**Background**

A rental firm hires out orchard machines by the day to apple growers with tall, narrow trees. Drivers are scarce, and spraying exposes them to chemicals. The firm wants a driverless tracked air-blast orchard sprayer that repeats a route the grower has taught it. Hirers use such machines hard, hose them down and bring them back dirty. Lost hire days cost the firm more than purchase price: this is a premium machine.

**Goals**

- Carry 500 L (500 kg) of spray liquid.
- Spray both sides at once, 4 m out and up to the tree tops, with either side able to be shut off.
- Spray driverless at 0.8 m/s or faster, also up a 10° row with a full tank; travel at 1.4 m/s under a person's control.
- Work an 8-hour day on level ground with stops only for refilling.
- Notice people ahead, behind and beside it. If it touches someone at any driverless speed, it must stop without crushing them.
- Be towable when dead, and have lashing points for a trailer.

**Constraints**

- 100 machines a year.
- At most 2.8 m long, 1.5 m wide and 2.3 m high.
- At most 750 kg empty, for the firm's trailers.
- Mean ground pressure below 40 kPa when full; 100 mm ground clearance between the tracks.
- Full load on a 35 °C day, in dust, rain and spray.
- Spray lines for 20 bar; nozzles with G1/4 threads, as the firm stocks.
- A 48 V electrical system, to suit the firm's chargers.
- Guards to ISO 13857; stop functions to performance level d of ISO 13849-1.
- The maker is a farm machinery works with machining, sheet metal, welding, plastics and painting, and with outside foundries, moulders, spring makers and electronics assemblers.

## Design

**What a full tank on a 10° row asks**

I expect about 812 kg empty, so 1,312 kg full, or 12.9 kN. The slope takes 2.24 kN and soft ground, at 8 %, 1.03 kN: 3.27 kN in all. An eleven-tooth sprocket on a 72 mm pitch works at a radius of 126 mm, so each side needs 3.27 × 0.126 / 2 = 206 N m.

The fan needs about 4.6 kW for 5.5 m³/s, and the pump 1.6 kW for 40 L/min at 20 bar.

**Where power, liquid and soft contact go**

| Choice | Taken | Alternative | Why it loses |
|---|---|---|---|
| Fan and pump power | 11.5 kW diesel | Batteries | 6.2 kW × 8 h = 50 kWh; lithium blocks hold 3.69 kWh in 35 kg, so 470 kg, against 63 for the engine |
| Track drive | Electric motor per side | Hydrostatic, off the engine | 2.6 kW at 0.8 m/s and 60 % efficiency is 4.4 kW; with fan, pump and belts 11.1 kW, 96 % of the engine's rating, too little in hand for a 35 °C day |
| Tank | Over the tracks | On the nose, 1 m from the empty balance point | Filling would shift the balance 500 × 1 / 1,312 = 0.38 m; here it is about 0.15 m |
| Front contact | Foam, 250 mm of travel | Strip with 50 mm | It would hold the machine to about 0.34 m/s |
| Tree tops | Mast above the outlet | Arc pipes alone | Their top nozzle is 1.3 m up; the mast's is 1.9 m |

From the rear come fan, engine bay, tank and electrics. Batteries lie low between the rails.

**Driving and stopping**

Each side has a 2 kW, 48 V motor and a 40:1 planetary reducer: 6.4 N m × 40 × 0.91 = 233 N m up to 1 m/s, against the 206 needed. With a weakened field it reaches 120 rpm, 1.58 m/s. The reducer is rated for 450 N m, the drive's peak is 400.

The sprocket overhangs its outer bearing by 59 mm, and the two 6208 bearings are 58 mm apart. A 6.3 kN track pull puts 12.7 kN on the outer one, against a static rating of about 18 kN. A keyed 1:10 taper seats the sprocket without play, yet frees a worn one after a short pull.

The idler recoils 50 mm on a spring set to 7 kN, to let a stone through. At full recoil its 11.3 kN puts 11.3 × 117 / 58 = 22.8 kN on that outer bearing, above its static rating. Before release an NU208 roller bearing of the same size, rated at about 53 kN, must replace it; how the shaft is then held endways has to be worked out.

Spring-applied 12 N m brakes give 480 N m a side. With rolling drag that is 8.65 kN, which stops 1,312 kg plus rotors that count as roughly 985 kg: 3.77 m/s². The rotors' share does not pass through the reducer, which carries under 300 N m of its rated 450 on the level, and 335 down 10°. From 1 m/s, with 0.1 s to react, the machine needs 133 + 100 = 233 mm; with no drag at all it needs 151 + 100 = 251. Down 10° without drag, the slope can add 0.1 m/s before the brakes bite; then 7.6 − 2.2 = 5.4 kN slows it at 2.34 m/s². So 0.8 m/s takes 173 + 85 = 258 mm, and 0.7 m/s takes 137 + 75 = 212. I therefore cap driverless speed at 0.8 m/s, and at 0.7 downhill.

**A frame that hangs a fan off its end**

Two 100 × 50 × 3 rails stand on two cross beams, which bolt to the track beams. The fan section and power pack overhang the first beam. At three times their weight they bend each rail with 1.8 kN m; over 21.3 cm³ that is 83 MPa. S355 yields at 355. Fatigue of the welds there, as the section sways, isn't shown and must be calculated.

Two uprights back the fan's cone, since a flat plate alone would let the bearings rock. Bolted braces hold the section fore and aft, and come off to let the power pack out.

**Air and liquid**

The 700 mm fan has eight blades, 5 mm of tip gap and a 122 mm wide outlet. Eighteen nozzles take 27 L/min at 15 bar; the rest stirs the tank. Two valves split left from right. A 16 × 1.5 pipe at 20 bar sees 2 × 13 / 3 = 9 MPa, so stainless is chosen for corrosion.

The engine's hot air has its own duct, round the silencer and out through the hood. About 4.7 kW stays in the bay; in the bay fan's 0.35 kg/s of air that is a 13 K rise.

**Materials and processes at 100 a year**

| Pieces | Material | Process | What it asks of the shape |
|---|---|---|---|
| Rails, cross beams | S355 | Sawn, drilled, welded | Straight lengths, square ends |
| Ties, tank posts, bearers | S235 | Sawn, welded | One 40 × 3 tube |
| Track beams | S355, 6 mm | Laser, folded | All openings cut flat |
| Sprockets, idlers | Ductile iron | Sand cast, turned | Draft from the middle, 2.5 mm stock |
| Rollers | C45 | Turned | All features round one axis |
| Blades, 800 a year | A356 | Gravity die cast | Parting along the camber |
| Fan cone | DC01 | Spun | Round, one wall |
| Fan duct, guard hoops | DC01, S235 | Laser, rolled | One butt seam |
| Hood, skirts, screens | Aluminium 5052 | Laser, folded | 2 to 3 mm, single-curved |
| Cowl, nose cover | ASA | Formed, routed | 15° taper |
| Tank | HDPE | Rotomoulded | Even 7 mm wall, round corners |
| Mast, spray pipes | Stainless 304 | Laser, folded; sawn or bent tube | TIG access |

Engine, pump, motors, tracks, valves and radars are bought. So are the controls, except for one controller board that is made to my layout.

**Supply, leads and the stop chain**

Four 72 Ah lithium iron phosphate blocks make 48 V, in 35 kg where lead ones take 92; an engine-driven 1.8 kW alternator feeds them. They charge at 57.6 V, as sealed lead blocks do; a charger that goes on to equalise at more must have that step switched off. A 12 V converter supplies the controls. The main harness follows the right rail in clips. Pressure hoses end in swivel nuts, so a torn one changes without cutting; only the mast's two are crimped on at their upper ends.

Three stop buttons, a radio stop, the bumper, a hood switch and five radars report to a two-channel safety controller. Either channel drops the brakes and stops spray, fan and engine.

**Building it and keeping it on hire**

Frame first, then track beams, drives, wheels and tracks; batteries and skid plate; fan section; power pack, slid in sideways on its bed; duct, cowl and guard; tank; electrics and covers last. The hot-air duct lifts off after its bolts are out, to clear chaff. A hand lever without a catch holds both brakes off for towing.

**Check against the brief**

| Target | Verdict |
|---|---|
| 500 L | Met: about 530 L by the tank's sections |
| 4 m reach, tree tops | To be tested |
| Either side shut off | Met: one valve a side |
| 0.8 m/s up 10°, full | Met driving straight: 233 N m against 206, up to 1 m/s; steering draws on the 400 N m peak |
| 1.4 m/s travel | Met on level ground: 1.58 m/s, with 145 N m a side against 65 needed |
| Taught route | To be tested; two antennas 1.07 m apart give heading |
| 8-hour day | To be tested: driving at 0.8 m/s and controls take about 1.30 + 0.25 = 1.55 kW, the alternator gives 1.8. The 5 L of diesel last some 1.6 h at 9.7 kW, so fuel must be topped up at spray refills |
| Notice people | To be tested |
| Stop on touch | Ahead, to be tested: at 0.7 m/s up to 212 mm of 250, down 10° without drag; 1 m/s would take about 300 there even with drag. Missed at the rear and sides, which have radars but no bumper: they need touch strips, driverless reversing slow enough to stop within the strips' travel, and a turning speed found by test. The model has no strips, and must have them before release: where they can stand, clear of the fan's intake, the hood and the tracks, has to be worked out |
| Towing, lashing | Two eyes at each end. Front met: 12,900 / (2 × 18 × 12) = 30 MPa with all the weight on one, of 355; the rear lugs' welds are still to be calculated |
| 2.8 × 1.5 × 2.3 m | Met: 2.51 × 1.35 × 2.02 m; the side strips may add 75 mm each |
| 750 kg empty | Missed: about 812 kg |
| 40 kPa | Met: 12.9 kN over 2 × 0.90 × 0.23 m is 31 kPa |
| 100 mm clearance | Met: 119 mm under the skid plate |
| 35 °C | To be tested: about 48 °C at the engine's intake |
| Dust, rain, hosing | Not shown: most electrics are IP65 or better, but the nose's cable entry is IP54 and the fuses behind it are unrated; they need sealed holders, then a hosing test |
| 20 bar, G1/4, 48 V | Met: pipes see 9 MPa of 304's 210, hoses and valves are rated for 40 bar, bosses are tapped G1/4, four 12.8 V blocks are in series. The firm must still confirm that its chargers end at 57.6 V |
| ISO 13857 | Met at the fan: openings up to 20 mm stand over 130 mm from the blades, 120 needed. Other guards to be checked on the first machine |
| Performance level d | To be validated; the two flank radars have no level d rating, and must give way to ones that do |

Three weak spots remain. The outer sprocket bearings are overloaded at full recoil. The excess mass is the price of batteries, bumper and steel frame together. With lead blocks it would be 119 kg; the 62 kg that are left, and what the strips add, must come out of frame and track gear before release. Which tubes and plates can be thinner, and how the fan section then sways, has to be worked out; the model's frame and track gear haven't been lightened. And track bars pass at 1 / 0.072 = 14 Hz at 1 m/s, where I estimate the fan section sways at 13 to 15 Hz. Driven travel crosses that; spraying at 0.8 m/s makes 11 Hz, to which a lighter frame could bring the sway down. The drives must be set not to dwell at 0.94 to 1.08 m/s, and the lighter frame braced to stay clear of 11 Hz. The first machine must be watched at both speeds.

design.py (build123d, millimetres) builds the pieces and their assembly, and ends with product, the parts list, where each made piece names the folder of its shop programs. Its other words: bodies: what moves as one, the first standing still; joins: how the copies of a body hold; joints: a tree, each at 0 in the pose drawn; stops: copies that meet at the end of a range; loops: pins that close a linkage; couples: gears, screws, belts and cables; rolls: how it runs on the floor; springs: their two ends; cables: drawn only; order: each copy with the way it comes from, and how far; show: about six seconds of the product at work; along: threaded on before the wire is fixed; carries: the load of its use; yearly: how many are made in a year; spec: the ratings, loads, sizes and flows of such a product; drives: what moves each axis; tools: tool points with their payload. Part 1 of 6:

FILE: design.py
"""Driverless tracked air-blast orchard sprayer, 500 L. x to the right, y forward from the cowl's rear face, z up."""

import functools
import math

from build123d import *


# ---------------------------------------------------------------- fan cowl and guard
FAN_Z = 800
COWL = dict(half=582, top=476, bottom=-444, shoulder=470, corner=105, depth=280)  # its rear face, about the fan's axis
COVER_TAPER, COVER_EDGE, COVER_WALL = 15, 22, 3
RECESS_D, RECESS_DEPTH, RECESS_X, RECESS_Z = 140, 10, 435, -264
COWL_SCREW_Y, COWL_SCREW_SEATS = 258, ((0, -170), (12, 0), (42, 0))  # angle round the shoulder, and drop down the side
GUARD_D, GUARD_FLANGE_D, GUARD_PCD, GUARD_PROUD, GUARD_SCREWS = 764, 836, 800, 56, 8
GUARD_T, GUARD_DISC_D = 2, 84
WIRE_D, WIRE_PITCH, WIRE_HALF_TURNS, INNER_TURNS = 4, 17, 39, 11
SPOKE_D, SPOKES, SPOKE_R = 6, 16, 24
SPOKE_BEND, SPOKE_LEG = 9, 30

# ---------------------------------------------------------------- impeller and air passage
FAN_D, FAN_Y, BLADES, BLADE_PHASE = 700, 115, 8, 33
HUB_D, HUB_FLANGE_T, HUB_BOSS_D, HUB_LENGTH, HUB_CAP_T = 220, 16, 64, 50, 6
ROOT_R, ROOT_W, ROOT_T, ROOT_SCREWS = 58, 44, 10, (74, 97)
BLADE_ROWS = ((150, 92, 27, 10, 4), (200, 110, 28, 9, 7), (270, 116, 23, 7, 7), (354, 102, 18, 5, 5))  # radius, width, pitch angle, thickness, camber
DUCT_D, DUCT_T, DUCT_FLANGE_T = 710, 2, 3
OUTLET_Y, BACK_Y, WALL_T = 276, 400, 2  # the outlet is the slot between these two walls
STRUT_D, STRUT_WAIST, STRUT_FOOT = 50, 24, 8
POST_STRUTS, TOP_STRUT, STRUT_HOLE = (225, 715), (173, 475), 14  # up each fan post, and from the fan's axis
CAGE_D, CAGE_T, CAGE_ROWS, CAGE_SLOT, CAGE_TIES, CAGE_TIE = 728, 3, 5, 20, 48, 4  # the outlet's guard, ISO 13857
CONE_NOSE_D, CONE_D, CONE_PCD, CONE_DEPTH, CONE_T, CONE_ANGLE = 210, 620, 590, 185, 2, 30
FAN_SHAFT_D, FAN_SHAFT_LENGTH, FAN_KEY = 30, 465, (8, 7, 40)  # DIN 6885 A
UNIT_HOLES, UNIT_H, UNIT_FLANGE, DISC_T = 83, 40, 13, 10  # UCF206 flange unit
DEFLECTOR_Z, DEFLECTOR_ANGLES = -372, (20, 14)  # left and right differ, against the swirl

# ---------------------------------------------------------------- band, hood, mast and spray pipes
BODY_HALF, BODY_TOP, BODY_R = 650, 1334, 520
BAND_W, BAND_T, BAND_FOOT, BAND_SCREW = 145, 2, 436, (475, 758)
HOOD_Y, HOOD_T, LATCH_Y, LATCH_SCREW_Z, KEEPER_Z = (548, 1114), 2, (740, 1030), (672, 702), 790
VENT_W = 8
HOOD_VENT_W, VENT_LENGTH, VENT_Y, VENT_ANGLES = 10, 150, (685, 847), range(98, 132, 2)  # in the hood's left shoulder, all over the hot air duct
SILL_T, SILL_Z, SILL_BOLT = 6, (712, 775), (620, 725)
HOOD_SWITCH_Y, HOOD_SWITCH_SCREWS = 885, ((-10, -17), (10, -17))  # on the left sill
MAST_Y, MAST_H, MAST_FOOT, MAST_TOP, MAST_T, MAST_DEPTH = 340, 681, 368, 190, 3, 150
MAST_FOOT_T, MAST_RIB_D, MAST_SLOT, MAST_BOLTS = 6, 8, (127, 72, 76, 36), ((112, 430), (112, 480))  # slot: x, height, length, width
MAST_SHELF_T, MAST_SHELF_HALF = 6, 130
PIPE_D, PIPE_WALL, PIPE_STAND = 16, 1.5, 16
MAST_PIPE_FOOT, MAST_PIPE_LEAN, MAST_PIPE_LENGTH = (124, 1456), 8, 535
MAST_CLIPS, MAST_NOZZLES = (43, 282, 520), (129, 327, 445)  # along the pipe
ARC_AT, ARC_R, ARC_FROM, ARC_TO, ARC_BEND, ARC_LEG = (45, -50), 550, -13, 59, 48, 35  # the nozzles' tips stand in the outlet's mouth
ARC_NOZZLES, ARC_CLIPS, ARC_STAND = (-12, 2, 16, 30, 44, 58), (-5, 23, 47), (BACK_Y - OUTLET_Y - WALL_T) / 2  # midway between its walls
BOSS_D, BOSS_H, BOSS_SPIGOT, TAIL_LENGTH, TAIL_D, SUCTION_D = 22, 21, 8, 28, 12, 25
NIPPLE_LENGTH, NIPPLE_THREAD, HOSE_END = 19, 11, 30  # G3/8 with a 60 degree cone, ISO 8434-6
HOSE_HOLE, MAST_HOSE, MAST_HOSE_D = (302, -308), (116, 372), 36  # a hose's swivel nut passes each
G14, G38, G12, G1 = (13.16, 1.337), (16.66, 1.337), (20.96, 1.814), (33.25, 2.309)  # ISO 228 pipe threads: major diameter, pitch
G14_STUD, G12_STUD, PORT_OVER = 12, 14, 2  # the lengths of ISO 1179-2 stud ends; each port's thread is so much deeper

# ---------------------------------------------------------------- tank, skirts and nose
DECK_Z, TANK_Y, TANK_HALF, TANK_TOP, TANK_R, TANK_WALL = 745, (1120, 1920), 655, 1352, 525, 7
TANK_EDGE, TANK_STEP, TANK_SPIGOT = 16, 52, 46  # straps lie on a step at each end
PLATFORM_Z, PLATFORM_Y = 1298, (1210, 1850)
FILLER_D, FILLER_Y = 280, 1620
SUMP_AT, SUMP_D, SUMP_DEPTH = (245, 1515), 200, 30  # under the level gauge, and ahead of the batteries
RIB_X, RIB_Y, RIB_W, RIB_H = (-430, -215, 0, 430), (1420, 1860), 40, 12  # in the floor
AGITATOR_AT, LEVEL_AT, PORT_D = (-322, 1585), (255, 1470), 44
OUTLET_X, SUCTION_Z, VALVE_BAR_T, VALVE_BOLTS = -560, 645, 5, ((0, -18), (0, 18))  # valve and strainer hang at the left side
STRAP_W, STRAP_T, STRAP_END, STRAP_Y = 20, 2, 28, (TANK_Y[0] - 20, TANK_Y[1] + 20)
STUD_X, STUD_OFFSET, STUD_LENGTH, STUD_TOP = TANK_HALF - TANK_STEP + STRAP_T + 4, 6, 120, 58
SKIRT_FOOT, SKIRT_T, SKIRT_R = 402, 2, 30
SERVICE_Y, SERVICE_Z = (1340, 1660), (436, 676)  # the opening in the left skirt
NOSE = dict(half=560, top=400, bottom=-340, shoulder=450, corner=90, depth=160)  # its front face, about NOSE_Z
NOSE_Z, NOSE_SCREW_SEATS, NOSE_NOTCH, BULKHEAD_T = 780, ((0, -177), (42, 0)), (152, 38), 6
SHELF_Z, SHELF_X, SHELF_DEPTH, NAV_AT = 1288, (-440, 305), 195, (165, 2117)
DISPLAY_AT, DISPLAY_SIZE, DISPLAY_SLOT, VESA = (472, 1229), (160, 120, 36), (64, 22), 75
VISOR_ANGLE, VISOR_W, VISOR_T, VISOR_Y, VISOR_R, VISOR_BOLT_R = 36, 125, 4, 1740, (535, 578), 500
ANTENNA_AT, ANTENNA_STUD, WHIP_AT = ((178, 2089), (-56, 1050)), 15.875, (655, 1945)  # 5/8-11 UNC
ANTENNA_BRACKET_T, ANTENNA_NOTCH = 4, 140

# ---------------------------------------------------------------- running gear
TRACK_X, TRACK_W, TRACK_T, TRACK_PITCH, LUG_H = 550, 230, 24, 72, 22
GUIDE_GAP, GUIDE_W, GUIDE_H = 32, 18, 21
RUN_Z = LUG_H + TRACK_T
SPROCKET_Y, SPROCKET_Z, SPROCKET_TEETH, SPROCKET_R, SPROCKET_TIP, SPROCKET_W = 1817, 215, 11, 114, 135, 24
SPROCKET_HUB_D, SPROCKET_HUB_W, SPROCKET_EYE, SPROCKET_EYES = 74, 60, 42, (150, 6, 50)
IDLER_Y, IDLER_D, IDLER_W, IDLER_HUB_D, IDLER_HUB_W, IDLER_TRAVEL = 730, 260, 28, 76, 96, 50
TAKE_UP = 20  # the idler is let out by so much as the track stretches
IDLER_Z = RUN_Z + IDLER_D / 2
ROLLER_D, ROLLER_W, ROLLER_WAIST, ROLLER_Y = 96, 116, 44, (1000, 1230, 1420, 1630)  # uneven, so that they do not all cross the track's windows at once
ROLLER_Z = RUN_Z + ROLLER_D / 2
TOP_ROLLER_D, TOP_ROLLER_WAIST, TOP_ROLLER_Y, TOP_ROLLER_Z = 92, 40, 1260, 292
SMALL_BEARING, BIG_BEARING = (20, 47, 14), (40, 80, 18)  # 6204 and 6208
SPACER_W, AXLE_COLLAR, IDLER_BORE, ROLLER_BORE = 17, 25, 40, 30
SHIM_T, FORK_PLAY = 1, 2  # a side: each wheel goes in with 2 to spare, and shims are picked to fill what bends, welds and coat leave of it
WHEEL_SEAL, DRIVE_SEAL, SEAL_BOSS_D = (28, 47, 7), (40, 72, 10), 58  # DIN 3760 AS
BEAM_INSIDE, BEAM_T, BEAM_TOP, BEAM_FOOT, BEAM_Y, BEAM_R = ROLLER_W + 2 * (SPACER_W + SHIM_T), 6, IDLER_Z + 46, 74, (680, 1665), 8
BEAM_HEEL, HORN_NOTCH_W, HORN_NOTCH_DEPTH = 50, 90, 20  # the beam's rear end is cut back for the track on the recoiling idler
TOP_ROLLER_W, EAR_LAP = ROLLER_W + 2 * BEAM_T, 40
FORK_T, FORK_REACH, FORK_NOSE_T, FORK_H, BUSH_D = 8, 145, 20, 64, 24
ANCHOR_Y, ANCHOR_T, SEAT_T, ROD_LENGTH = 1485, 12, 8, 730  # the rod takes its stop nut while the spring is still free
NUT_WINDOW, NUT_WINDOW_Z, BEAM_ARCH = (50, 84), IDLER_Z - 18, (64, 56)  # an arch leaves a leg so wide at each roller
SPRING_WIRE, SPRING_D, SPRING_COILS, SPRING_FITTED, SPRING_FREE = 14, 70, 26, 512, 594  # 7 kN, where the drive's peak puts 6.3 kN on the idler; 11.3 kN and 590 MPa at full recoil, 70 short of solid
PILOT_D, PILOT_LENGTH = SPRING_D - 2 * SPRING_WIRE - 3, 24
SPRING_GUIDE_D, SPRING_GUIDE_WALL, SPRING_SEAT_D, DRAIN_D = 80, 2, 74, 8
RATIO, DRIVE_PCD, HOUSING_D, HOUSING_FLANGE, HOUSING_LENGTH = 40, 126, 100, (150, 14), 106
SEAT_D, DRIVE_KEY, DRIVE_ENGAGE = 35, (10, 8, 63), 70  # two keys DIN 6885 A in the reducer, 96 MPa at the peak torque
TAPER_D, TAPER, TAPER_DRAW, SPROCKET_KEY = 36, 10, 2, (10, 8, 50)  # the sprocket's 1:10 seat, DIN 1448, at its middle

# ---------------------------------------------------------------- frame, all under the covers
RAIL_X, RAIL_W, RAIL_H, RAIL_TOP, RAIL_END = 385, 50, 100, 300, 1700
RAIL_OUT, RAIL_IN, RAIL_START = RAIL_X + RAIL_W / 2, RAIL_X - RAIL_W / 2, BACK_Y + WALL_T
TUBE, TUBE_WALL = 40, 3
CROSS_Y, CROSS_W, CROSS_H, CROSS_WALL = (1105, 1525), 80, 60, 4
FLANGE_T, FLANGE_BOLTS = 10, [(y, z) for y in (-60, 60) for z in (125, 180)]
FLANGE_X = TRACK_X - BEAM_INSIDE / 2 - BEAM_T - FLANGE_T
MOTOR_PLATE_T = 12
POST_Y, BEARER_Y = (1090, 1950), (1376, 1664)
BEARER_HALF = 635
REAR_UPRIGHT_X, FRONT_UPRIGHT_X, UPRIGHT_TOP, BULKHEAD_BOLT_Z = 140, 95, 1240, (440, 800, 1150)
FAN_POST, FAN_POST_T, FAN_POST_H, FAN_POST_BOLTS = 50, 6, 940, (60, 470, 880)
FAN_UPRIGHT_W, FAN_UPRIGHT_WALL = 30, 2
BRACE_RISE, BRACE_FOOT, BRACE_W, BRACE_T, BRACE_FLANGE, BRACE_LUG_T, RAIL_CAP_T = 800, (1046, 415), 36, 4, 22, 5, 4  # its top bolt, up the fan post, and its lower one
BRACE_LUG_RELIEF = 15  # room for the engine bed to sway on its rubber mounts
BUMPER_Y, BUMPER_LENGTH, BUMPER_ARM_X, BUMPER_SECTION, BUMPER_FACE, LUG_T = 2070, 1200, 300, (360, 100), 1180, 4
SKID_T, SKID_Z, SKID_Y, SKID_BOLT_X = 5, 124, (1575, 1660, 1905, 2040), (-340, -120, 120, 340)  # the top of its floor, and its four bends
RADAR_FEET, FRONT_RADAR_X, REAR_RADAR_Y = ((-68, 0), (68, 0)), 400, 475
TOW_HOLE, TOW_EYE, TOW_LUG_Y, TOW_LUG_T = 30, (2005, 180), 490, 10
RIVET_NUT_D = 11
SKIRT_BOLT_Z, GUARD_SCREW_Z, EDGE_BOLTS = (440, 666), (90, 470, 850), (-540, -180, 180, 540)
CLINCH_HOLE, CLIP_STAND = {5: 6.4, 6: 8.7}, 14
WELD_HOLE, WELD_NUT = {10: 12.5, 12: 14.8}, {10: (17, 7, 1.1), 12: (19, 8.5, 1.4)}  # DIN 929: the hole for the collar; across flats, and the heights of hexagon and collar

# ---------------------------------------------------------------- engine bay
MOUNT_Y, MOUNT_H, PAD_T = (690, 980), 30, 10
BED_Y, BED_HALF, BED_T, BED_SLOT, AIR_SLOT = (585, 1025), 405, 5, 36, 20
BED_Z = RAIL_TOP + PAD_T + MOUNT_H + BED_T
ENGINE_AT, ENGINE_FACE, ENGINE_SHAFT_D, ENGINE_FEET = (-70, BED_Z + 145), 595, 25, [(x, y) for x in (-110, 110) for y in (70, 260)]
PUMP_AT, PUMP_FACE, PUMP_FEET = (248, BED_Z + 95), 560, [(x, y) for x in (-45, 45) for y in (70, 210)]
ALTERNATOR_AT, ALTERNATOR_FACE, ALTERNATOR_EARS, ALTERNATOR_FEET = (-331, 572), 566, 84, [(-35, 62), (35, 62)]
BELT_W, BELT_H, GROOVE_ANGLE, GROOVE_DEPTH = 17, 11, 34, 14  # section B
PUMP_BELT_Y, ALTERNATOR_BELT_Y, FAN_BELT_Y = 507, 532, (551, 570)
ENGINE_PULLEY_D, ENGINE_PUMP_D, FAN_PULLEY_D, PUMP_PULLEY_D, ALTERNATOR_PULLEY_D = 132, 97, 187, 257, 97  # over the rims
PULLEY_EYE_D, PULLEY_EYE_PCD = 45, 160
JOCKEY_PIVOT, JOCKEY_ARM, JOCKEY_ANGLE, JOCKEY_D, JOCKEY_FACE = (160, -100), 100, 240, 97, 530  # its pivot, from the fan's axis
SCREEN_X, SCREEN_T, SCREEN_Y, SCREEN_TOP, SCREEN_SCREW, SCREEN_FLANGE_X = 543, 3, 550, 855, (574, 110), 562
ROOF_X, ROOF_T, MUDGUARD_Z, MUDGUARD_KNEE, MUDGUARD_T = 638, 1.5, 390, 422, 2
PAN_LENGTH, PAN_LIP, SHIELD, SHIELD_T = 198, 60, (-440, 1000), 1.5
BAY_FAN_AT, BAY_FAN_D, BAY_FAN_PCD, TAIL_PIPE, SIDE_STOP_AT = (775, 625), 255, 296, (380, 130), (615, 630)
FLANK_RADAR_AT, FLANK_RADAR_SCREWS, WINDOW_D, WINDOW_SCREWS = (800, 445), ((-40, 0), (40, 0)), 74, ((0, -48), (0, 48))
CYLINDER_Y, FAN_FUSE_AT, FAN_FUSE_SCREW = (98, 204), (190, -100), (-34, 0)
CLUTCH_ARM, VALVE_AT, JUNCTION_AT, THROTTLE_AT, GOVERNOR_AT = 104, (254, 230), (0, 330), (150, 110, 60), (150, 240, 60)
LEVER_R, LEVER_FACE, LINK_T = 48, 50, 3
# The cooling air's way out, from the crank's axis and the engine's output face
AIR_FLANGE_X, AIR_FLANGE_T, AIR_BOLT_Y, AIR_BOLT_Z, AIR_BOLT_HOLE, AIR_BOLT_EDGE = -115, 6, (16, 290), (149, 365), 7, 15
AIR_SPIGOT_Y, AIR_SPIGOT_Z, AIR_SPIGOT_H, AIR_SPIGOT_PLAY, AIR_PEG_D, AIR_PEG_Y = (35, 270), (165, 334), 5, 0.4, 6.2, (60, 246)
HOT_T, HOT_LENGTH, HOT_WALL_X, HOT_FLOOR_Z, HOT_KNEE_Z = 2, 342, -302, 164, 410
HOT_RIM_R, HOT_RIM_ANGLE, HOT_SCREW_Y, HOT_SCREW_Z = 496, 133, (50, 292), 180  # the rim, about the centre of the hood's left shoulder
SILENCER_X, PIPE_NOTCH_W, PIPE_NOTCH_H, PIPE_NOTCH_DEPTH = -190, 38, 62, 8
HOT_SEAL_T, HOT_SEAL_GRIP, HOT_SEAL_LIP, HOT_SEAL_PRESS = 2, 10, 10, 0.3

# ---------------------------------------------------------------- battery and controls
BATTERY, BATTERY_X, BATTERY_Y, TRAY_T = (170, 260, 210), (-255, -85, 85, 255), 1315, 3
STARTER_BATTERY, STARTER_Y, POST_D, POST_H, CLAMP_T = (197, 130, 170), 1600, 16, 18, 5
BUFFER = (60, 10, 12)
TRAY_Z = RAIL_TOP - RAIL_H + TRAY_T
BOARD, BOARD_HOLES = (180, 100, 1.6), [(x, y) for x in (-85, 85) for y in (-45, 45)]
CASE, CASE_WALL, LID_T, BOARD_Z, GLAND_X, GLAND_Z = (230, 170, 87), 3, 8, 14, (-66, -22, 22, 66), 40
CASE_FEET, LID_SCREW_AT = [(x, y) for x in (-125, 125) for y in (-50, 50)], [(x, y) for x in (-106, 106) for y in (-76, 76)]
# places on the bulkhead: to the right, and up from NOSE_Z
CASE_AT, DRIVER_AT, CONTACTOR_AT, FUSE_AT, CONVERTER_AT, HUB_BOX_AT = (0, 230), (210, -150), (-230, 110), ((-400, 20), (-335, 165)), (250, 250), (330, 90)
LOOM_HOLES, LOOM_D = ((-210, -322), (0, -250), (210, -322)), 70
SAFETY_AT, RECEIVER_AT, ENTRY_AT = (450, -50), (450, -200), (0, 405)
ENTRY_X, ENTRY_STAND = range(-63, 64, 14), 20
STOP_AT, ISOLATOR_AT, CHARGE_AT, BEACON_AT, BUTTON_HOLE = (-110, 2170), (-40, 2170), (-180, 2170), (-400, 2060), 22.5
RELEASE_ANGLE, RELEASE_R, RELEASE_SCREWS = 130, 460, ((-30, 0), (5, 0))  # the brakes' hand lever, about the centre of the nose's left shoulder

SIDES = (1, -1)
EDGE_BREAK, SCREW_HOLE_MOST = 0.3, 14.5  # on both faces of sheet that is too large to tumble; holes to this size lie under a head
CLEAR = {3: 3.4, 4: 4.5, 5: 5.5, 6: 6.6, 8: 9, 10: 11, 12: 13.5, 16: 17.5, 20: 22}
PITCH = {3: 0.5, 4: 0.7, 5: 0.8, 6: 1, 8: 1.25, 10: 1.5, 12: 1.75, 16: 2, 20: 2.5}
UP = (Align.CENTER, Align.CENTER, Align.MIN)
DOWN = (Align.CENTER, Align.CENTER, Align.MAX)


# ================================================================ sketches and places
def sin(degrees):
    return math.sin(math.radians(degrees))


def cos(degrees):
    return math.cos(math.radians(degrees))


def tan(degrees):
    return math.tan(math.radians(degrees))


def polar(radius, angle):
    return radius * cos(angle), radius * sin(angle)


def circle_of(diameter, count, first=0):
    return [polar(diameter / 2, first + 360 * k / count) for k in range(count)]


def both_sides(points):
    return [(side * p[0], *p[1:]) for p in points for side in SIDES]


def symmetric(half):
    """The corners of an outline, from those of its right half."""
    return [*half, *[(-p[0], *p[1:]) for p in reversed(half)]]


def outline(corners):
    """A face through corners (x, y); a third number rounds that corner."""
    points, ends, edges = [Vector(c[0], c[1]) for c in corners], [], []
    for k, (corner, p) in enumerate(zip(corners, points)):
        if len(corner) < 3 or not corner[2]:
            ends.append((p, p))
            continue
        back, on = (points[k - 1] - p).normalized(), (points[(k + 1) % len(points)] - p).normalized()
        half = back.get_angle(on) / 2
        reach = corner[2] / tan(half)
        ends.append((p + back * reach, p + on * reach))
        edges.append(Edge.make_three_point_arc(ends[-1][0], p + (back + on).normalized() * corner[2] * (1 / sin(half) - 1), ends[-1][1]))
    edges += [Edge.make_line(a[1], b[0]) for a, b in zip(ends, ends[1:] + ends[:1]) if (a[1] - b[0]).length > 1e-6]
    face = Face(Wire.combine(edges)[0])
    return face if face.normal_at().Z > 0 else -face


def folded(corners, t):
    """The section of a sheet whose one face runs through corners, with its thickness to the left; a third number is a bend's inner radius."""
    points, near, far = [Vector(c[0], c[1]) for c in corners], [], []
    ways = [(b - a).normalized() for a, b in zip(points, points[1:])]
    for corner, p, a, b in zip(corners, points, ways[:1] + ways, ways + ways[-1:]):
        left = Vector(-a.Y - b.Y, a.X + b.X) * (t / (1 + a.dot(b)))
        radii = (0, 0) if len(corner) < 3 else (corner[2] + t, corner[2]) if a.cross(b).Z > 0 else (corner[2], corner[2] + t)
        near.append((p.X, p.Y, radii[0]))
        far.append((p.X + left.X, p.Y + left.Y, radii[1]))
    return outline(near + far[::-1])


def arch(half, top, bottom, shoulder, corner=0, grow=0):
    """The body's section: flat top, round shoulders, upright sides."""
    return outline(symmetric([(half + grow, bottom - grow, corner and corner + grow), (half + grow, top + grow, shoulder + grow)]))


def runs(wheels):
    """The way that each straight run of a belt faces. wheels: (x, y, radius), anticlockwise."""
    return [math.degrees(math.atan2(b[1] - a[1], b[0] - a[0]) - math.acos((a[2] - b[2]) / math.dist(a[:2], b[:2]))) for a, b in zip(wheels, wheels[1:] + wheels[:1])]


def wrapped(wheels, grow=0):
    """The line of a belt round wheels, from the start of its first straight run."""
    facing, edges = runs(wheels), []
    on = lambda wheel, angle: Vector(wheel[:2]) + Vector(polar(wheel[2] + grow, angle))
    for a, b, leave, then in zip(wheels, wheels[1:] + wheels[:1], facing, facing[1:] + facing[:1]):
        edges += [Edge.make_line(on(a, leave), on(b, leave)), Edge.make_three_point_arc(on(b, leave), on(b, leave + (then - leave) % 360 / 2), on(b, then))]
    return Wire(edges)


def place(at, z=(0, 0, 1), x=None):
    """A place at a point, with the piece's z (and x) along these ways."""
    return Plane(origin=at, z_dir=z, x_dir=x or ((0, 1, 0) if abs(z[0]) > 0.9 * math.hypot(*z) else Vector(1, 0, 0) - Vector(z).normalized() * Vector(z).normalized().X)).location


def rearward(x, y, z):
    """The piece's z points to the rear, its y up."""
    return place((x, y, z), (0, -1, 0), (1, 0, 0))


def forward(x, y, z):
    """The piece's z points forward, its y up."""
    return place((x, y, z), (0, 1, 0), (-1, 0, 0))


def sideways(side, x, y, z):
    """The piece's z points out to that side, its x forward."""
    return place((side * x, y, z), (side, 0, 0), (0, 1, 0))


def turned(profile):
    """A solid of revolution about z, from its corners (radius, z)."""
    with BuildPart() as part:
        with BuildSketch(Plane.XZ):
            add(outline(profile))
        revolve(axis=Axis.Z)
    return part.part


def ring(inside, outside, z0, z1):
    return turned([(inside / 2, z0), (outside / 2, z0), (outside / 2, z1), (inside / 2, z1)])


def plate(corners, t, holes=()):
    """A flat piece on z = 0; holes: (diameter, places)."""
    with BuildPart() as part:
        with BuildSketch():
            add(outline(corners))
            for d, places in holes:
                with Locations(*places):
                    Circle(d / 2, mode=Mode.SUBTRACT)
        extrude(amount=t)
    return part.part


def disc(d, t, holes=()):
    with BuildPart() as part:
        with BuildSketch():
            Circle(d / 2)
            for hole, places in holes:
                with Locations(*places):
                    Circle(hole / 2, mode=Mode.SUBTRACT)
        extrude(amount=t)
    return part.part


def rectangle(x0, y0, x1, y1, r=0):
    return [(x0, y0, r), (x1, y0, r), (x1, y1, r), (x0, y1, r)]


def hoop(inside, t, height):
    """A rolled shell; its seam is butt welded."""
    with BuildPart() as part:
        with BuildSketch():
            Circle(inside / 2 + t)
            Circle(inside / 2, mode=Mode.SUBTRACT)
        extrude(amount=height)
    return part.part


def deburred(sheet, t, edge_break, welded_below=-math.inf):
    """A sheet t thick with its outline and windows broken; with no edge break, it is as the laser leaves it."""
    if not edge_break:
        return sheet
    with BuildPart() as part:
        add(sheet)
        facing = {}
        for face in part.faces():
            for e in face.edges():
                facing.setdefault(e, []).append(face.normal_at(e @ 0.5))
        rims = [e for e, ways in facing.items() if ways[0].dot(ways[-1]) < 0.5 and abs(e.length - t) > 0.1 and (e @ 0.5).Z > welded_below]
        chamfer([e for e in rims if not e.is_closed or 2 * e.radius > SCREW_HOLE_MOST], edge_break)
    return part.part


def vent(length, width, t, edge_break):
    """What an air slot takes out of a sheet under z = 0, with both of its mouths broken."""
    flare = edge_break + 1 if edge_break else 0
    section = lambda half: outline(symmetric([(half + flare, -t - 1), (half, edge_break - t), (half, -edge_break), (half + flare, 1)]))
    with BuildPart() as part:
        with BuildSketch(Plane.XZ):
            add(section(length / 2))
        extrude(amount=width, both=True)
        with BuildSketch(Plane.YZ.offset(-length)):
            add(section(width / 2))
        extrude(amount=2 * length, mode=Mode.INTERSECT)
    return part.part


def keyway(bore, key):
    """The width of a hub's keyway, and how far it reaches from the axis (DIN 6885)."""
    return key[0], bore / 2 + 3.3


# ================================================================ formed covers
def cover_body(size, inset=0):
    """A cover filled solid: its face on z = 0, flaring to its rim at -depth. With inset, the room inside it."""
    section = lambda depth: arch(*(size[k] for k in ("half", "top", "bottom", "shoulder", "corner")), grow=depth * tan(COVER_TAPER) - inset / cos(COVER_TAPER))
    with BuildPart() as part:
        with BuildSketch(Plane.XY.offset(-size["depth"] - 20)):
            add(section(size["depth"] + 20))
        extrude(amount=size["depth"] + 20 - inset, taper=COVER_TAPER)
        fillet(part.faces().sort_by(Axis.Z)[-1].edges(), COVER_EDGE - inset)
    return part.part


def cover_seats(size, seats, depth):
    """Places on a cover's wall, z pointing out of it and y toward its face."""
    places = []
    for angle, drop in seats:
        x, y = polar(size["shoulder"] + depth * tan(COVER_TAPER), angle)
        for side in SIDES:
            at = (side * (size["half"] - size["shoulder"] + x), size["top"] - size["shoulder"] + y + drop, -depth)
            out = (side * cos(angle) * cos(COVER_TAPER), sin(angle) * cos(COVER_TAPER), sin(COVER_TAPER))
            places.append(place(at, out, (-sin(angle), side * cos(angle), 0)))
    return places


def recess(grow=0):
    """A round dish in the cowl's face; grown by the wall, it is the bulge inside."""
    r, slope = RECESS_D / 2 + grow * tan(25), RECESS_DEPTH / tan(50)
    return turned([(0, 2), (0, -RECESS_DEPTH - grow), (r - slope, -RECESS_DEPTH - grow, 6 + grow), (r, -grow, 11 - grow), (r + 12, -grow), (r + 12, 2)])


COWL_SEATS = cover_seats(COWL, COWL_SCREW_SEATS, COWL_SCREW_Y)
NOSE_SEATS = cover_seats(NOSE, NOSE_SCREW_SEATS, NOSE["depth"] - OUTLET_Y + COWL_SCREW_Y)


def cowl_body(inset=0):
    with BuildPart() as part:
        add(cover_body(COWL, inset))
        with Locations(*both_sides([(RECESS_X, RECESS_Z)])):
            add(recess(inset), mode=Mode.SUBTRACT)
    return part.part


def make_cowl():
    with BuildPart() as part:
        add(cowl_body())
        add(cowl_body(COVER_WALL), mode=Mode.SUBTRACT)
        split(bisect_by=Plane.XY.offset(-COWL["depth"]))
        Hole(DUCT_D / 2 + DUCT_T)
        with Locations(*circle_of(GUARD_PCD, GUARD_SCREWS)):
            Hole(CLEAR[10] / 2 + 0.5, 2 * COVER_WALL)
        with Locations(*COWL_SEATS):
            Hole(4, 2 * COVER_WALL)
    return part.part


def make_nose_cover():
    """A notch in its rim passes the cable entry, so that it comes off without a lead being undone"""
    with BuildPart() as part:
        add(cover_body(NOSE))
        add(cover_body(NOSE, COVER_WALL), mode=Mode.SUBTRACT)
        split(bisect_by=Plane.XY.offset(1 - NOSE["depth"]))
        with Locations(*NOSE_SEATS):
            Hole(4, 2 * COVER_WALL)
        with Locations((0, NOSE["top"], NOSE_NOTCH[1] - NOSE["depth"])):
            Box(NOSE_NOTCH[0], NOSE["depth"], NOSE_NOTCH[1], align=DOWN, mode=Mode.SUBTRACT)
    return part.part


BRACKET_SUNK = COVER_WALL + 0.15
BRACKET_RISE = (OUTLET_Y - COWL_SCREW_Y - BRACKET_SUNK * sin(COVER_TAPER)) / cos(COVER_TAPER)
BRACKET_FOOT = place((0, -BRACKET_RISE + 27 * sin(COVER_TAPER), -27 * cos(COVER_TAPER)), (0, cos(COVER_TAPER), sin(COVER_TAPER))) * Pos(0, 0, 3)


def make_cover_bracket():
    """Its leg, with a clinch nut, lies under the cover, the screw's axis on z; its foot stands on the wall behind."""
    with BuildPart() as part:
        with BuildSketch(Plane.YZ):
            add(folded([(14, 0), (-BRACKET_RISE, 0, 3), (-BRACKET_RISE + 38 * sin(COVER_TAPER), -38 * cos(COVER_TAPER))], 3))
        extrude(amount=10, both=True)
        Hole(CLINCH_HOLE[6] / 2, 4)
        with Locations(BRACKET_FOOT):
            Hole(CLEAR[6] / 2, 4)
    return part.part


# ================================================================ fan guard
def make_guard_flange(edge_break=EDGE_BREAK):
    return deburred(disc(GUARD_FLANGE_D, GUARD_T, [(GUARD_D - 12, [(0, 0)]), (CLEAR[10], circle_of(GUARD_PCD, GUARD_SCREWS))]), GUARD_T, edge_break)


def make_guard_collar():
    return deburred(hoop(GUARD_D - 2 * GUARD_T, GUARD_T, GUARD_PROUD - GUARD_T), GUARD_T, EDGE_BREAK, welded_below=GUARD_T)


def make_guard_disc():
    return disc(GUARD_DISC_D, GUARD_T, [(4, [(0, 0)])])


SPOKE_LENGTH = GUARD_D / 2 - GUARD_T - SPOKE_D / 2 - SPOKE_BEND - SPOKE_R
WIRE_R = GUARD_D / 2 - GUARD_T - WIRE_D / 2 - WIRE_PITCH / 4  # the last turn runs out on the collar: no slot is over 17 wide, 150 from the blades (ISO 13857)
WIRE_RADII = [WIRE_R - k * WIRE_PITCH / 2 for k in reversed(range(WIRE_HALF_TURNS))]
INNER_RADII, OUTER_RADII = WIRE_RADII[:2 * INNER_TURNS], WIRE_RADII[2 * INNER_TURNS:]


def rod(d, length):
    with BuildPart() as part:
        Cylinder(d / 2, length, align=UP)
    return part.part


def make_guard_spoke():
    """Its bent end lies inside the collar."""
    with BuildPart() as part:
        with BuildLine(Plane.XZ) as path:
            FilletPolyline((0, 0), (0, SPOKE_LENGTH + SPOKE_BEND), (SPOKE_BEND + SPOKE_LEG, SPOKE_LENGTH + SPOKE_BEND), radius=SPOKE_BEND)
        with BuildSketch():
            Circle(SPOKE_D / 2)
        sweep(path=path.line)
    return part.part


def spiral(radii):
    """The guard's rings are two wires, wound in half circles, which meet on a spoke"""
    with BuildPart() as part:
        for k, radius in enumerate(radii):
            centre, way = (k % 2 - 0.5) * WIRE_PITCH / 2, (-1) ** k
            with BuildSketch(Plane.XZ):
                with Locations((centre + way * radius, 0)):
                    Circle(WIRE_D / 2)
            revolve(axis=Axis((centre, 0, 0), (0, 0, 1)), revolution_arc=180, clean=False)
    return part.part


def make_inner_guard_wire():
    return spiral(INNER_RADII)


def make_outer_guard_wire():
    return spiral(OUTER_RADII)


# ================================================================ impeller
def blade_line(row, side):
    """Points across a blade's section: side 1 and -1 are its faces, 0 its camber line. The leading edge is at +y."""
    radius, width, pitch, thickness, camber = row
    points = []
    for u in (-1, -0.6, -0.2, 0.2, 0.55, 0.82, 1):
        half = 1.5 + (thickness / 2 - 1.5) * (1 - u * u) * (1 + 0.5 * u)
        points.append(Vector(radius, u * width / 2, u * width / 2 * tan(pitch) + camber * (1 - u * u) + side * (half if pitch else thickness / 2)))
    return points


BLADE_SECTIONS = ((ROOT_R, ROOT_W, 0, ROOT_T, 0), (HUB_D / 2 + 2, ROOT_W, 0, ROOT_T, 0), *BLADE_ROWS)


def blade_section(row):
    back, face = blade_line(row, 1), blade_line(row, -1)
    spline = lambda points: Edge.make_spline(points, parameters=list(range(len(points))))
    lead, trail = (back[-1] + face[-1]) / 2 + Vector(0, 0.5), (back[0] + face[0]) / 2 - Vector(0, 0.5)
    return Face(Wire([spline(back), Edge.make_line(back[-1], lead), Edge.make_line(lead, face[-1]), spline(face[::-1]), Edge.make_line(face[0], trail), Edge.make_line(trail, back[0])]))


@functools.cache
def blade_casting():
    with BuildPart() as part:
        loft([blade_section(row) for row in BLADE_SECTIONS], ruled=True)
        Cylinder(FAN_D / 2, 200, mode=Mode.INTERSECT)
    return part.part


def make_blade():
    with BuildPart() as part:
        add(blade_casting())
        with Locations(*[(r, 0) for r in ROOT_SCREWS]):
            Hole(CLEAR[8] / 2, ROOT_T)
    return part.part


ROOT_HOLES = [p for r in ROOT_SCREWS for p in circle_of(2 * r, BLADES)]
HUB_PROFILE = [(FAN_SHAFT_D / 2, ROOT_T - 1), (FAN_SHAFT_D / 2 + 1, ROOT_T), (ROOT_R - 2, ROOT_T), (ROOT_R - 1, ROOT_T - 1), (ROOT_R - 1, 0), (HUB_D / 2 - 1, 0), (HUB_D / 2, -1), (HUB_D / 2, -HUB_FLANGE_T),
               (HUB_BOSS_D / 2, -HUB_FLANGE_T), (HUB_BOSS_D / 2, ROOT_T - HUB_LENGTH), (FAN_SHAFT_D / 2 + 1, ROOT_T - HUB_LENGTH), (FAN_SHAFT_D / 2, ROOT_T - HUB_LENGTH + 1)]


def keyed(body, bore, key):
    """A hub with its keyway broached through, along +x."""
    width, reach = keyway(bore, key)
    with BuildPart() as part:
        add(body)
        Box(reach, width, 400, align=(Align.MIN, Align.CENTER, Align.CENTER), mode=Mode.SUBTRACT)
    return part.part


def make_fan_hub():
    """The blades' roots lie on z = 0 and butt against its pilot. Blades are paired by weight, and screws in the M6 holes between them balance the impeller to G 6.3"""
    with BuildPart() as part:
        add(keyed(turned(HUB_PROFILE), FAN_SHAFT_D, FAN_KEY))
        with Locations(*ROOT_HOLES):
            Hole(4)
        with PolarLocations(ROOT_SCREWS[1], BLADES, 180 / BLADES):
            Hole(3)
    return part.part


def make_hub_cap():
    return disc(HUB_D, HUB_CAP_T, [(CLEAR[10], [(0, 0)]), (CLEAR[8], ROOT_HOLES)])


def tapped_end(d, depth):
    """The room of a blind thread: its mouth on z = 0, then the core hole and the drill's point."""
    core, drilled = (d - PITCH[d]) / 2, depth + 3 * PITCH[d]
    return turned([(0, 0), (d / 2, 0), (d / 2, -depth), (core, -depth), (core, -drilled), (0, -drilled - core / tan(59))])


FAN_KEYS_AT, END_THREAD = (26, FAN_SHAFT_LENGTH - 32), 24


def keyseats(body, d, key, places, sides=(1,)):
    """A shaft along z with seats for parallel keys, milled on these sides of x."""
    with BuildPart() as part:
        add(body)
        for side in sides:
            with BuildSketch(Plane.YZ.offset(side * (d / 2 - key[1] + 3))):
                with Locations(*[(0, z) for z in places]):
                    SlotOverall(key[2], key[0], rotation=90)
            extrude(amount=side * key[1], mode=Mode.SUBTRACT)
    return part.part


def make_fan_shaft():
    with BuildPart() as part:
        Cylinder(FAN_SHAFT_D / 2 - 0.01, FAN_SHAFT_LENGTH, align=UP)
        chamfer(part.edges().filter_by(GeomType.CIRCLE), 0.3)
        with Locations(Rot(180, 0, 0), Pos(0, 0, FAN_SHAFT_LENGTH)):
            add(tapped_end(10, END_THREAD), mode=Mode.SUBTRACT)
    return keyseats(part.part, FAN_SHAFT_D, FAN_KEY, FAN_KEYS_AT)


# ================================================================ air passage: drawn about the fan's axis, z to the rear
on_fan_posts = lambda heights: both_sides([(RAIL_OUT - 30, RAIL_TOP + z - FAN_Z) for z in heights])
STRUT_AT = on_fan_posts(POST_STRUTS) + both_sides([TOP_STRUT])
UNIT_BOLTS = circle_of(UNIT_HOLES * math.sqrt(2), 4, 45)
CONE_BOLTS = circle_of(CONE_PCD, 4, 45)
FAN_UPRIGHT_X = CONE_BOLTS[0][0]
ARC_CLIP_AT = both_sides([(ARC_AT[0] + ARC_R * cos(a), ARC_AT[1] + ARC_R * sin(a)) for a in ARC_CLIPS])
POST_BOLT_AT = on_fan_posts(FAN_POST_BOLTS)
VALVE_SCREW_AT = both_sides([(VALVE_AT[0], VALVE_AT[1] + up) for up in (-20, 20)])
JUNCTION_SCREW_AT = [(JUNCTION_AT[0] + side * 72, JUNCTION_AT[1]) for side in SIDES]
UNIT_HOLE = 44
SILL_BOLT_AT = both_sides([(SILL_BOLT[0], SILL_BOLT[1] - FAN_Z)])


def make_duct():
    return hoop(DUCT_D, DUCT_T, OUTLET_Y - COVER_WALL - DUCT_FLANGE_T)


def make_duct_flange():
    return disc(GUARD_FLANGE_D, DUCT_FLANGE_T, [(DUCT_D, [(0, 0)]), (WELD_HOLE[10], circle_of(GUARD_PCD, GUARD_SCREWS))])


def make_outlet_wall(edge_break=EDGE_BREAK):
    """Its holes are wide: the duct is centred on shims at the blades' tips, and then bolted"""
    with BuildPart() as part:
        with BuildSketch():
            add(arch(*(COWL[k] for k in ("half", "top", "bottom", "shoulder", "corner")), grow=OUTLET_Y * tan(COVER_TAPER) - COVER_WALL - 1))
            Circle(DUCT_D / 2, mode=Mode.SUBTRACT)
            with Locations(*STRUT_AT):
                Circle(STRUT_HOLE / 2, mode=Mode.SUBTRACT)
        extrude(amount=WALL_T)
    return deburred(part.part, WALL_T, edge_break)


STRUT_LENGTH = BACK_Y - OUTLET_Y - WALL_T


def make_strut():
    """Four stand on the fan posts, close to the duct; their broad feet spread the load into its wall."""
    with BuildPart() as part:
        Cylinder(STRUT_D / 2, STRUT_LENGTH, align=UP)
        chamfer(part.edges().filter_by(GeomType.CIRCLE), 1)
        add(ring(STRUT_WAIST, STRUT_D + 2, STRUT_FOOT, STRUT_LENGTH - STRUT_FOOT), mode=Mode.SUBTRACT)
        with Locations(Rot(180, 0, 0), Pos(0, 0, STRUT_LENGTH)):
            add(tapped_end(10, END_THREAD), mode=Mode.SUBTRACT)
    return part.part


CAGE_LENGTH = STRUT_LENGTH - 2
CAGE_BAR = (CAGE_LENGTH - CAGE_ROWS * CAGE_SLOT) / (CAGE_ROWS + 1)
CAGE_SLOT_Z = [CAGE_BAR + k * (CAGE_SLOT + CAGE_BAR) for k in range(CAGE_ROWS)]


def make_outlet_guard():
    """A slotted hoop across the outlet's throat: it keeps hands from the blades."""
    tie = math.degrees(CAGE_TIE / ((CAGE_D + CAGE_T) / 2))
    with BuildPart() as slots:
        with BuildSketch(Plane.XZ):
            with Locations(*[(CAGE_D / 2 - 1, z) for z in CAGE_SLOT_Z]):
                Rectangle(CAGE_T + 2, CAGE_SLOT, align=Align.MIN)
        revolve(axis=Axis.Z, revolution_arc=360 / CAGE_TIES - tie)
    with BuildPart() as part:
        add(hoop(CAGE_D, CAGE_T, CAGE_LENGTH))
        with PolarLocations(0, CAGE_TIES, tie / 2):
            add(slots.part, mode=Mode.SUBTRACT)
    return part.part


def make_back_plate(edge_break=EDGE_BREAK):
    half = BODY_HALF - BAND_T
    sheet = plate(symmetric([(RAIL_OUT + 10, RAIL_TOP - FAN_Z, 10), (half, BAND_FOOT - FAN_Z, 10), (half, BODY_TOP - BAND_T - FAN_Z, BODY_R - BAND_T)]), WALL_T,
                  [(UNIT_HOLE, [(0, 0)]), (CLEAR[10], [*UNIT_BOLTS, *STRUT_AT, *POST_BOLT_AT, JOCKEY_PIVOT]), (CLEAR[8], [(0, CLUTCH_ARM), *SILL_BOLT_AT, *CONE_BOLTS]), (CLEAR[6], VALVE_SCREW_AT + JUNCTION_SCREW_AT),
                   (CLEAR[5], ARC_CLIP_AT), (LOOM_D, both_sides([HOSE_HOLE]))])
    return deburred(sheet, WALL_T, edge_break)


CONE_LINE = [(UNIT_HOLE / 2, 0), (CONE_NOSE_D / 2, 0, 10), (CONE_NOSE_D / 2 + (CONE_DEPTH - CONE_T) * tan(CONE_ANGLE), CONE_DEPTH - CONE_T, 130), (CONE_D / 2, CONE_DEPTH - CONE_T)]


def make_cone():
    """Turns the air outward and carries the fan's rear bearing; its rim is bolted to the fan uprights. Its nose's outer face is z = 0; z points forward."""
    with BuildPart() as part:
        with BuildSketch(Plane.XZ):
            add(folded(CONE_LINE, CONE_T))
        revolve(axis=Axis.Z)
        with Locations(*UNIT_BOLTS):
            Hole(CLEAR[10] / 2, 2 * CONE_T)
        with Locations(*CONE_BOLTS):
            Hole(CLEAR[8] / 2)
    return part.part

def make_nose_disc():
    return disc(160, DISC_T, [(UNIT_HOLE, [(0, 0)]), (10, UNIT_BOLTS)])


def make_bearing_disc(edge_break=EDGE_BREAK):
    """Behind the back plate: it takes the bolts of the bearing, the clutch's arm and the belt tensioner"""
    with BuildPart() as part:
        with BuildSketch():
            add(Face(wrapped([(0, 0, CLUTCH_ARM + 16), (*JOCKEY_PIVOT, 28)])))
            for d, places in ((UNIT_HOLE, [(0, 0)]), (10, [*UNIT_BOLTS, JOCKEY_PIVOT]), (8, [(0, CLUTCH_ARM)])):
                with Locations(*places):
                    Circle(d / 2, mode=Mode.SUBTRACT)
        extrude(amount=DISC_T)
    return deburred(part.part, DISC_T, edge_break)


def make_deflector(edge_break=EDGE_BREAK):
    """Shuts the bottom of the outlet."""
    wing = lambda side, angle: (side * 630, DEFLECTOR_Z + 380 * tan(angle))
    with BuildPart() as part:
        with BuildSketch():
            add(folded([wing(-1, DEFLECTOR_ANGLES[0]), (-250, DEFLECTOR_Z, 2), (250, DEFLECTOR_Z, 2), wing(1, DEFLECTOR_ANGLES[1])], WALL_T))
        extrude(amount=STRUT_LENGTH - 1)
    return deburred(part.part, WALL_T, edge_break)


def bonnet(foot, t, length):
    """A sheet rolled to the body's section, from z = 0 to length; y = 0 is the body's top."""
    with BuildPart() as part:
        with BuildSketch():
            add(folded([(BODY_HALF, foot - BODY_TOP), (BODY_HALF, 0, BODY_R - t), (-BODY_HALF, 0, BODY_R - t), (-BODY_HALF, foot - BODY_TOP)], t))
        extrude(amount=length)
    return part.part


def make_band(edge_break=EDGE_BREAK):
    with BuildPart() as part:
        add(bonnet(BAND_FOOT, BAND_T, BAND_W))
        with Locations(*[place((x, 0, y - BACK_Y), (0, 1, 0)) for x, y in both_sides(MAST_BOLTS)], *[sideways(side, BODY_HALF, BAND_SCREW[1] - BODY_TOP, BAND_SCREW[0] - BACK_Y) for side in SIDES]):
            Hole(CLEAR[8] / 2 + 0.5, 2 * BAND_T)
    return deburred(part.part, BAND_T, edge_break)


# ================================================================ mast and spray pipes
MAST_Z = BODY_TOP + MAST_FOOT_T
MAST_LEAN = math.degrees(math.atan((MAST_FOOT - MAST_TOP) / 2 / MAST_H))


def on_mast_pipe(side, along):
    """A place on a mast pipe's axis: z up the pipe, x outward."""
    return place((side * MAST_PIPE_FOOT[0], MAST_Y - PIPE_STAND, MAST_PIPE_FOOT[1]), (-side * sin(MAST_PIPE_LEAN), 0, cos(MAST_PIPE_LEAN)), (side * cos(MAST_PIPE_LEAN), 0, sin(MAST_PIPE_LEAN))) * Pos(0, 0, along)


def on_arc_pipe(side, angle):
    """A place on an arc pipe's axis: z along the pipe and upward, x outward."""
    return place((side * (ARC_AT[0] + ARC_R * cos(angle)), BACK_Y - ARC_STAND, FAN_Z + ARC_AT[1] + ARC_R * sin(angle)), (-side * sin(angle), 0, cos(angle)), (side * cos(angle), 0, sin(angle)))


MAST_CLIP_PLACES = [on_mast_pipe(side, along) for side in SIDES for along in MAST_CLIPS]


def make_mast(edge_break=EDGE_BREAK):
    """A tapered plate, its rear face on y = 0, with a windowed cheek folded forward at each edge."""
    fold, slant = 2 * MAST_T, MAST_H / cos(MAST_LEAN)
    edge = Plane(origin=(MAST_FOOT / 2 - fold, 0, 0), x_dir=(cos(MAST_LEAN), 0, sin(MAST_LEAN)), z_dir=(-sin(MAST_LEAN), 0, cos(MAST_LEAN)))
    with BuildPart() as part:
        with BuildSketch(edge):
            with Locations((0, fold)):
                Circle(fold)
                Circle(fold - MAST_T, mode=Mode.SUBTRACT)
            Rectangle(fold, fold, align=Align.MIN, mode=Mode.INTERSECT)
        extrude(amount=slant)
        with BuildSketch(Plane(origin=edge.from_local_coords((fold, 0, 0)), x_dir=(0, 1, 0), z_dir=edge.x_dir)):
            add(outline([(fold, 0), (MAST_DEPTH, 0), (MAST_DEPTH, 450, 30), (18, 470, 6), (18, slant), (fold, slant)]))
            add(outline(rectangle(20, 50, MAST_DEPTH - 20, 430, 45)), mode=Mode.SUBTRACT)
        extrude(amount=-MAST_T)
        mirror(about=Plane.YZ)
        with BuildSketch(Plane.XZ):
            add(outline(symmetric([(MAST_FOOT / 2 - fold, 0), (MAST_TOP / 2 - fold, MAST_H), (MAST_TOP / 2 - fold - MAST_T, MAST_H - MAST_T * tan(MAST_LEAN), 20)])))
            with Locations(*both_sides([MAST_SLOT[:2]])):
                SlotOverall(*MAST_SLOT[2:], rotation=90, mode=Mode.SUBTRACT)
            with Locations(*[(p.position.X, p.position.Z - MAST_Z) for p in MAST_CLIP_PLACES]):
                Circle(CLEAR[5] / 2, mode=Mode.SUBTRACT)
        extrude(amount=-MAST_T)
    return deburred(part.part, MAST_T, edge_break, welded_below=MAST_T)


def make_mast_rib():
    return rod(MAST_RIB_D, MAST_H)


def make_mast_foot(edge_break=EDGE_BREAK):
    holes = lambda points: [(x, y - MAST_Y) for x, y in both_sides(points)]
    sheet = plate(rectangle(-MAST_FOOT / 2 - 4, -12, MAST_FOOT / 2 + 4, MAST_DEPTH + 5, 5), MAST_FOOT_T, [(CLEAR[8], holes(MAST_BOLTS)), (MAST_HOSE_D, holes([MAST_HOSE]))])
    return deburred(sheet, MAST_FOOT_T, edge_break)


def make_mast_shelf():
    """Welded to the tie between the fan posts; the mast is bolted to it through the band"""
    with BuildPart() as part:
        with BuildSketch(Plane.YZ):
            add(folded([(98, 0), (0, 0, 10), (0, RAIL_TOP + FAN_POST_H - TUBE - BODY_TOP + BAND_T)], MAST_SHELF_T))
        extrude(amount=MAST_SHELF_HALF, both=True)
        with Locations(*[(x, y - RAIL_START) for x, y in both_sides(MAST_BOLTS)]):
            Hole(CLEAR[8] / 2, 2 * MAST_SHELF_T)
    return part.part


def make_mast_pipe():
    with BuildPart() as part:
        add(hoop(PIPE_D - 2 * PIPE_WALL, PIPE_WALL, MAST_PIPE_LENGTH))
        with Locations(*[sideways(1, PIPE_D / 2, 0, z) for z in MAST_NOZZLES]):
            Hole(BOSS_SPIGOT / 2, PIPE_D / 2)
    return part.part


def arc_end(angle, way):
    """The corners of an arc pipe's end: a leg, a bend toward the machine's middle, and a leg."""
    start, reach = Vector(polar(ARC_R, angle)), ARC_LEG + ARC_BEND * tan((90 - way * angle) / 2)
    corner = start + Vector(polar(reach, angle + way * 90))
    return start, corner, corner - Vector(reach, 0)


ARC_ENDS = arc_end(ARC_FROM, -1), arc_end(ARC_TO, 1)


def make_arc_pipe():
    """Bent about its origin."""
    with BuildPart() as part:
        with BuildLine() as path:
            FilletPolyline(*ARC_ENDS[0][::-1], radius=ARC_BEND)
            CenterArc((0, 0), ARC_R, ARC_FROM, ARC_TO - ARC_FROM)
            FilletPolyline(*ARC_ENDS[1], radius=ARC_BEND)
        with BuildSketch(Plane(origin=ARC_ENDS[0][2], z_dir=(1, 0, 0), x_dir=(0, 0, 1))):
            Circle(PIPE_D / 2)
            Circle(PIPE_D / 2 - PIPE_WALL, mode=Mode.SUBTRACT)
        sweep(path=path.line)
        with Locations(*[place(polar(ARC_R + PIPE_D / 2, a), (*polar(1, a), 0), (0, 0, 1)) for a in ARC_NOZZLES]):
            Hole(BOSS_SPIGOT / 2, PIPE_D / 2)
    return part.part


BOSS_THREAD, BOSS_CORE, BOSS_DRILLED, BOSS_BORE = G14_STUD + PORT_OVER, 11.8, 17, 5


def make_nozzle_boss():
    """Welded into a pipe; tapped G1/4."""
    core, bore = BOSS_CORE / 2, BOSS_BORE / 2
    return turned([(bore, -2), (BOSS_SPIGOT / 2 - 0.05, -2), (BOSS_SPIGOT / 2 - 0.05, 0), (5.5, 0), (BOSS_D / 2, 3.5), (BOSS_D / 2, BOSS_H - 0.5), (BOSS_D / 2 - 0.5, BOSS_H), (G14[0] / 2, BOSS_H), (G14[0] / 2, BOSS_H - BOSS_THREAD),
                   (core, BOSS_H - BOSS_THREAD), (core, BOSS_H - BOSS_DRILLED), (bore, BOSS_H - BOSS_DRILLED - (core - bore) / tan(70))])


# ================================================================ tank
TANK_MID, TANK_H = sum(TANK_Y) / 2, TANK_TOP - DECK_Z
in_tank = lambda at: (at[0], at[1] - TANK_MID)


def floor_rib(inset):
    """A channel pressed up into the floor, with round ends; it stops short of the tank's ends, so that the tank drains."""
    top, length = RIB_W / 2 + inset * tan(22.5), RIB_Y[1] - RIB_Y[0]
    half = [(top + RIB_H + 12, inset - 1), (top + RIB_H + 12, inset), (top + RIB_H, inset, 20 - inset), (top, RIB_H + inset, 12 + inset)]
    with BuildPart() as part:
        with BuildSketch(Plane.XZ.offset(length / 2)):
            add(outline([*half, (0, RIB_H + inset), (0, inset - 1)]))
        revolve(axis=Axis((0, -length / 2, 0), (0, 0, -1)), revolution_arc=180)
        mirror(about=Plane.XZ)
        with BuildSketch(Plane.XZ):
            add(outline(symmetric(half)))
        extrude(amount=length / 2, both=True)
    return part.part


@functools.cache
def tank_body(inset=0):
    """The tank filled solid, about the middle of its floor. With inset, the room inside it."""
    half, r, flat, hip = (TANK_Y[1] - TANK_Y[0]) / 2 - inset, TANK_R - inset, TANK_HALF - TANK_R, TANK_H - TANK_R
    edge, level = TANK_EDGE - inset, PLATFORM_Z - DECK_Z - inset
    end = [(0, half + TANK_SPIGOT), (r - TANK_STEP, half + TANK_SPIGOT, edge), (r - TANK_STEP, half, 10 + inset), (r, half, edge)]
    lengthwise = outline(end + [(p[0], -p[1], *p[2:]) for p in reversed(end)])
    start, stop = PLATFORM_Y[0] - TANK_MID - inset * tan(30), PLATFORM_Y[1] - TANK_MID + inset * tan(30)
    sump = SUMP_D / 2 - inset * tan(22.5)
    with BuildPart() as part:
        with BuildSketch(Plane.XY.offset(hip).shift_origin((flat, 0, hip))) as side:
            add(lengthwise)
        revolve(axis=Axis((flat, 0, hip), (0, -1, 0)), revolution_arc=90)
        extrude(side.sketch, amount=inset - hip)
        extrude(part.faces().filter_by(Plane.YZ).sort_by(Axis.X)[0], amount=flat)
        mirror(about=Plane.YZ)
        with Locations((0, 0, inset)):
            Box(2 * flat, 2 * (half + TANK_SPIGOT), hip - inset, align=UP)
        fillet(part.faces().sort_by(Axis.Z)[0].edges(), 16 - inset)
        with BuildSketch(Plane.YZ):
            add(outline([(start, level, 20 + inset), (stop, level, 20 + inset), (stop + 100 * tan(30), level + 100), (start - 100 * tan(30), level + 100)]))
        extrude(amount=TANK_HALF, both=True, mode=Mode.SUBTRACT)
        hollow = [f for f in part.faces() if f.bounding_box().min.Z > level - 0.01 and start - 60 < f.bounding_box().min.Y and f.bounding_box().max.Y < stop + 60]
        fillet([e for f in hollow for e in f.edges() if sum(e in g.edges() for g in hollow) == 1], 15 - inset)
        with Locations(in_tank(SUMP_AT)):
            add(turned([(0, inset - SUMP_DEPTH), (sump - SUMP_DEPTH, inset - SUMP_DEPTH, 30 - inset), (sump, inset, 15 + inset), (sump + 14, inset), (sump + 14, inset + 1), (0, inset + 1)]))
        with Locations(*[in_tank((x, sum(RIB_Y) / 2)) for x in RIB_X]):
            add(floor_rib(inset), mode=Mode.SUBTRACT)
    return part.part


TANK_PORTS = [(*in_tank(SUMP_AT), -SUMP_DEPTH), (*in_tank(AGITATOR_AT), 0), (*in_tank(LEVEL_AT), PLATFORM_Z - DECK_Z)]


def make_tank():
    with BuildPart() as part:
        add(tank_body())
        add(tank_body(TANK_WALL), mode=Mode.SUBTRACT)
        with Locations((0, FILLER_Y - TANK_MID, PLATFORM_Z - DECK_Z)):
            Hole(FILLER_D / 2, 2 * TANK_WALL)
        with Locations(*TANK_PORTS):
            Hole(PORT_D / 2, 2 * TANK_WALL)
    return part.part


def make_tank_strap(edge_break=EDGE_BREAK):
    """A stud welded to each end draws it down on the tank"""
    half, top, r = TANK_HALF - TANK_STEP, TANK_H - TANK_STEP, TANK_R - TANK_STEP
    with BuildPart() as part:
        with BuildSketch(Plane.XZ):
            add(folded([(-half, STRAP_END), (-half, top, r), (half, top, r), (half, STRAP_END)], STRAP_T))
        extrude(amount=STRAP_W / 2, both=True)
    return deburred(part.part, STRAP_T, edge_break)


def make_tank_key():
    """Lies in a rib of the tank's floor, and keeps the tank from sliding sideways"""
    return plate(rectangle(2 - RIB_W / 2, -60, RIB_W / 2 - 2, 60, 8), RIB_H - 2)


# ================================================================ hood, skirts and bulkhead
DECK_REAR, DECK_FRONT = POST_Y[0] - TUBE / 2, POST_Y[1] + TUBE / 2
SILL_X, BULKHEAD_Y = BODY_HALF - HOOD_T, DECK_FRONT + TUBE
PANEL_Y = BULKHEAD_Y + BULKHEAD_T
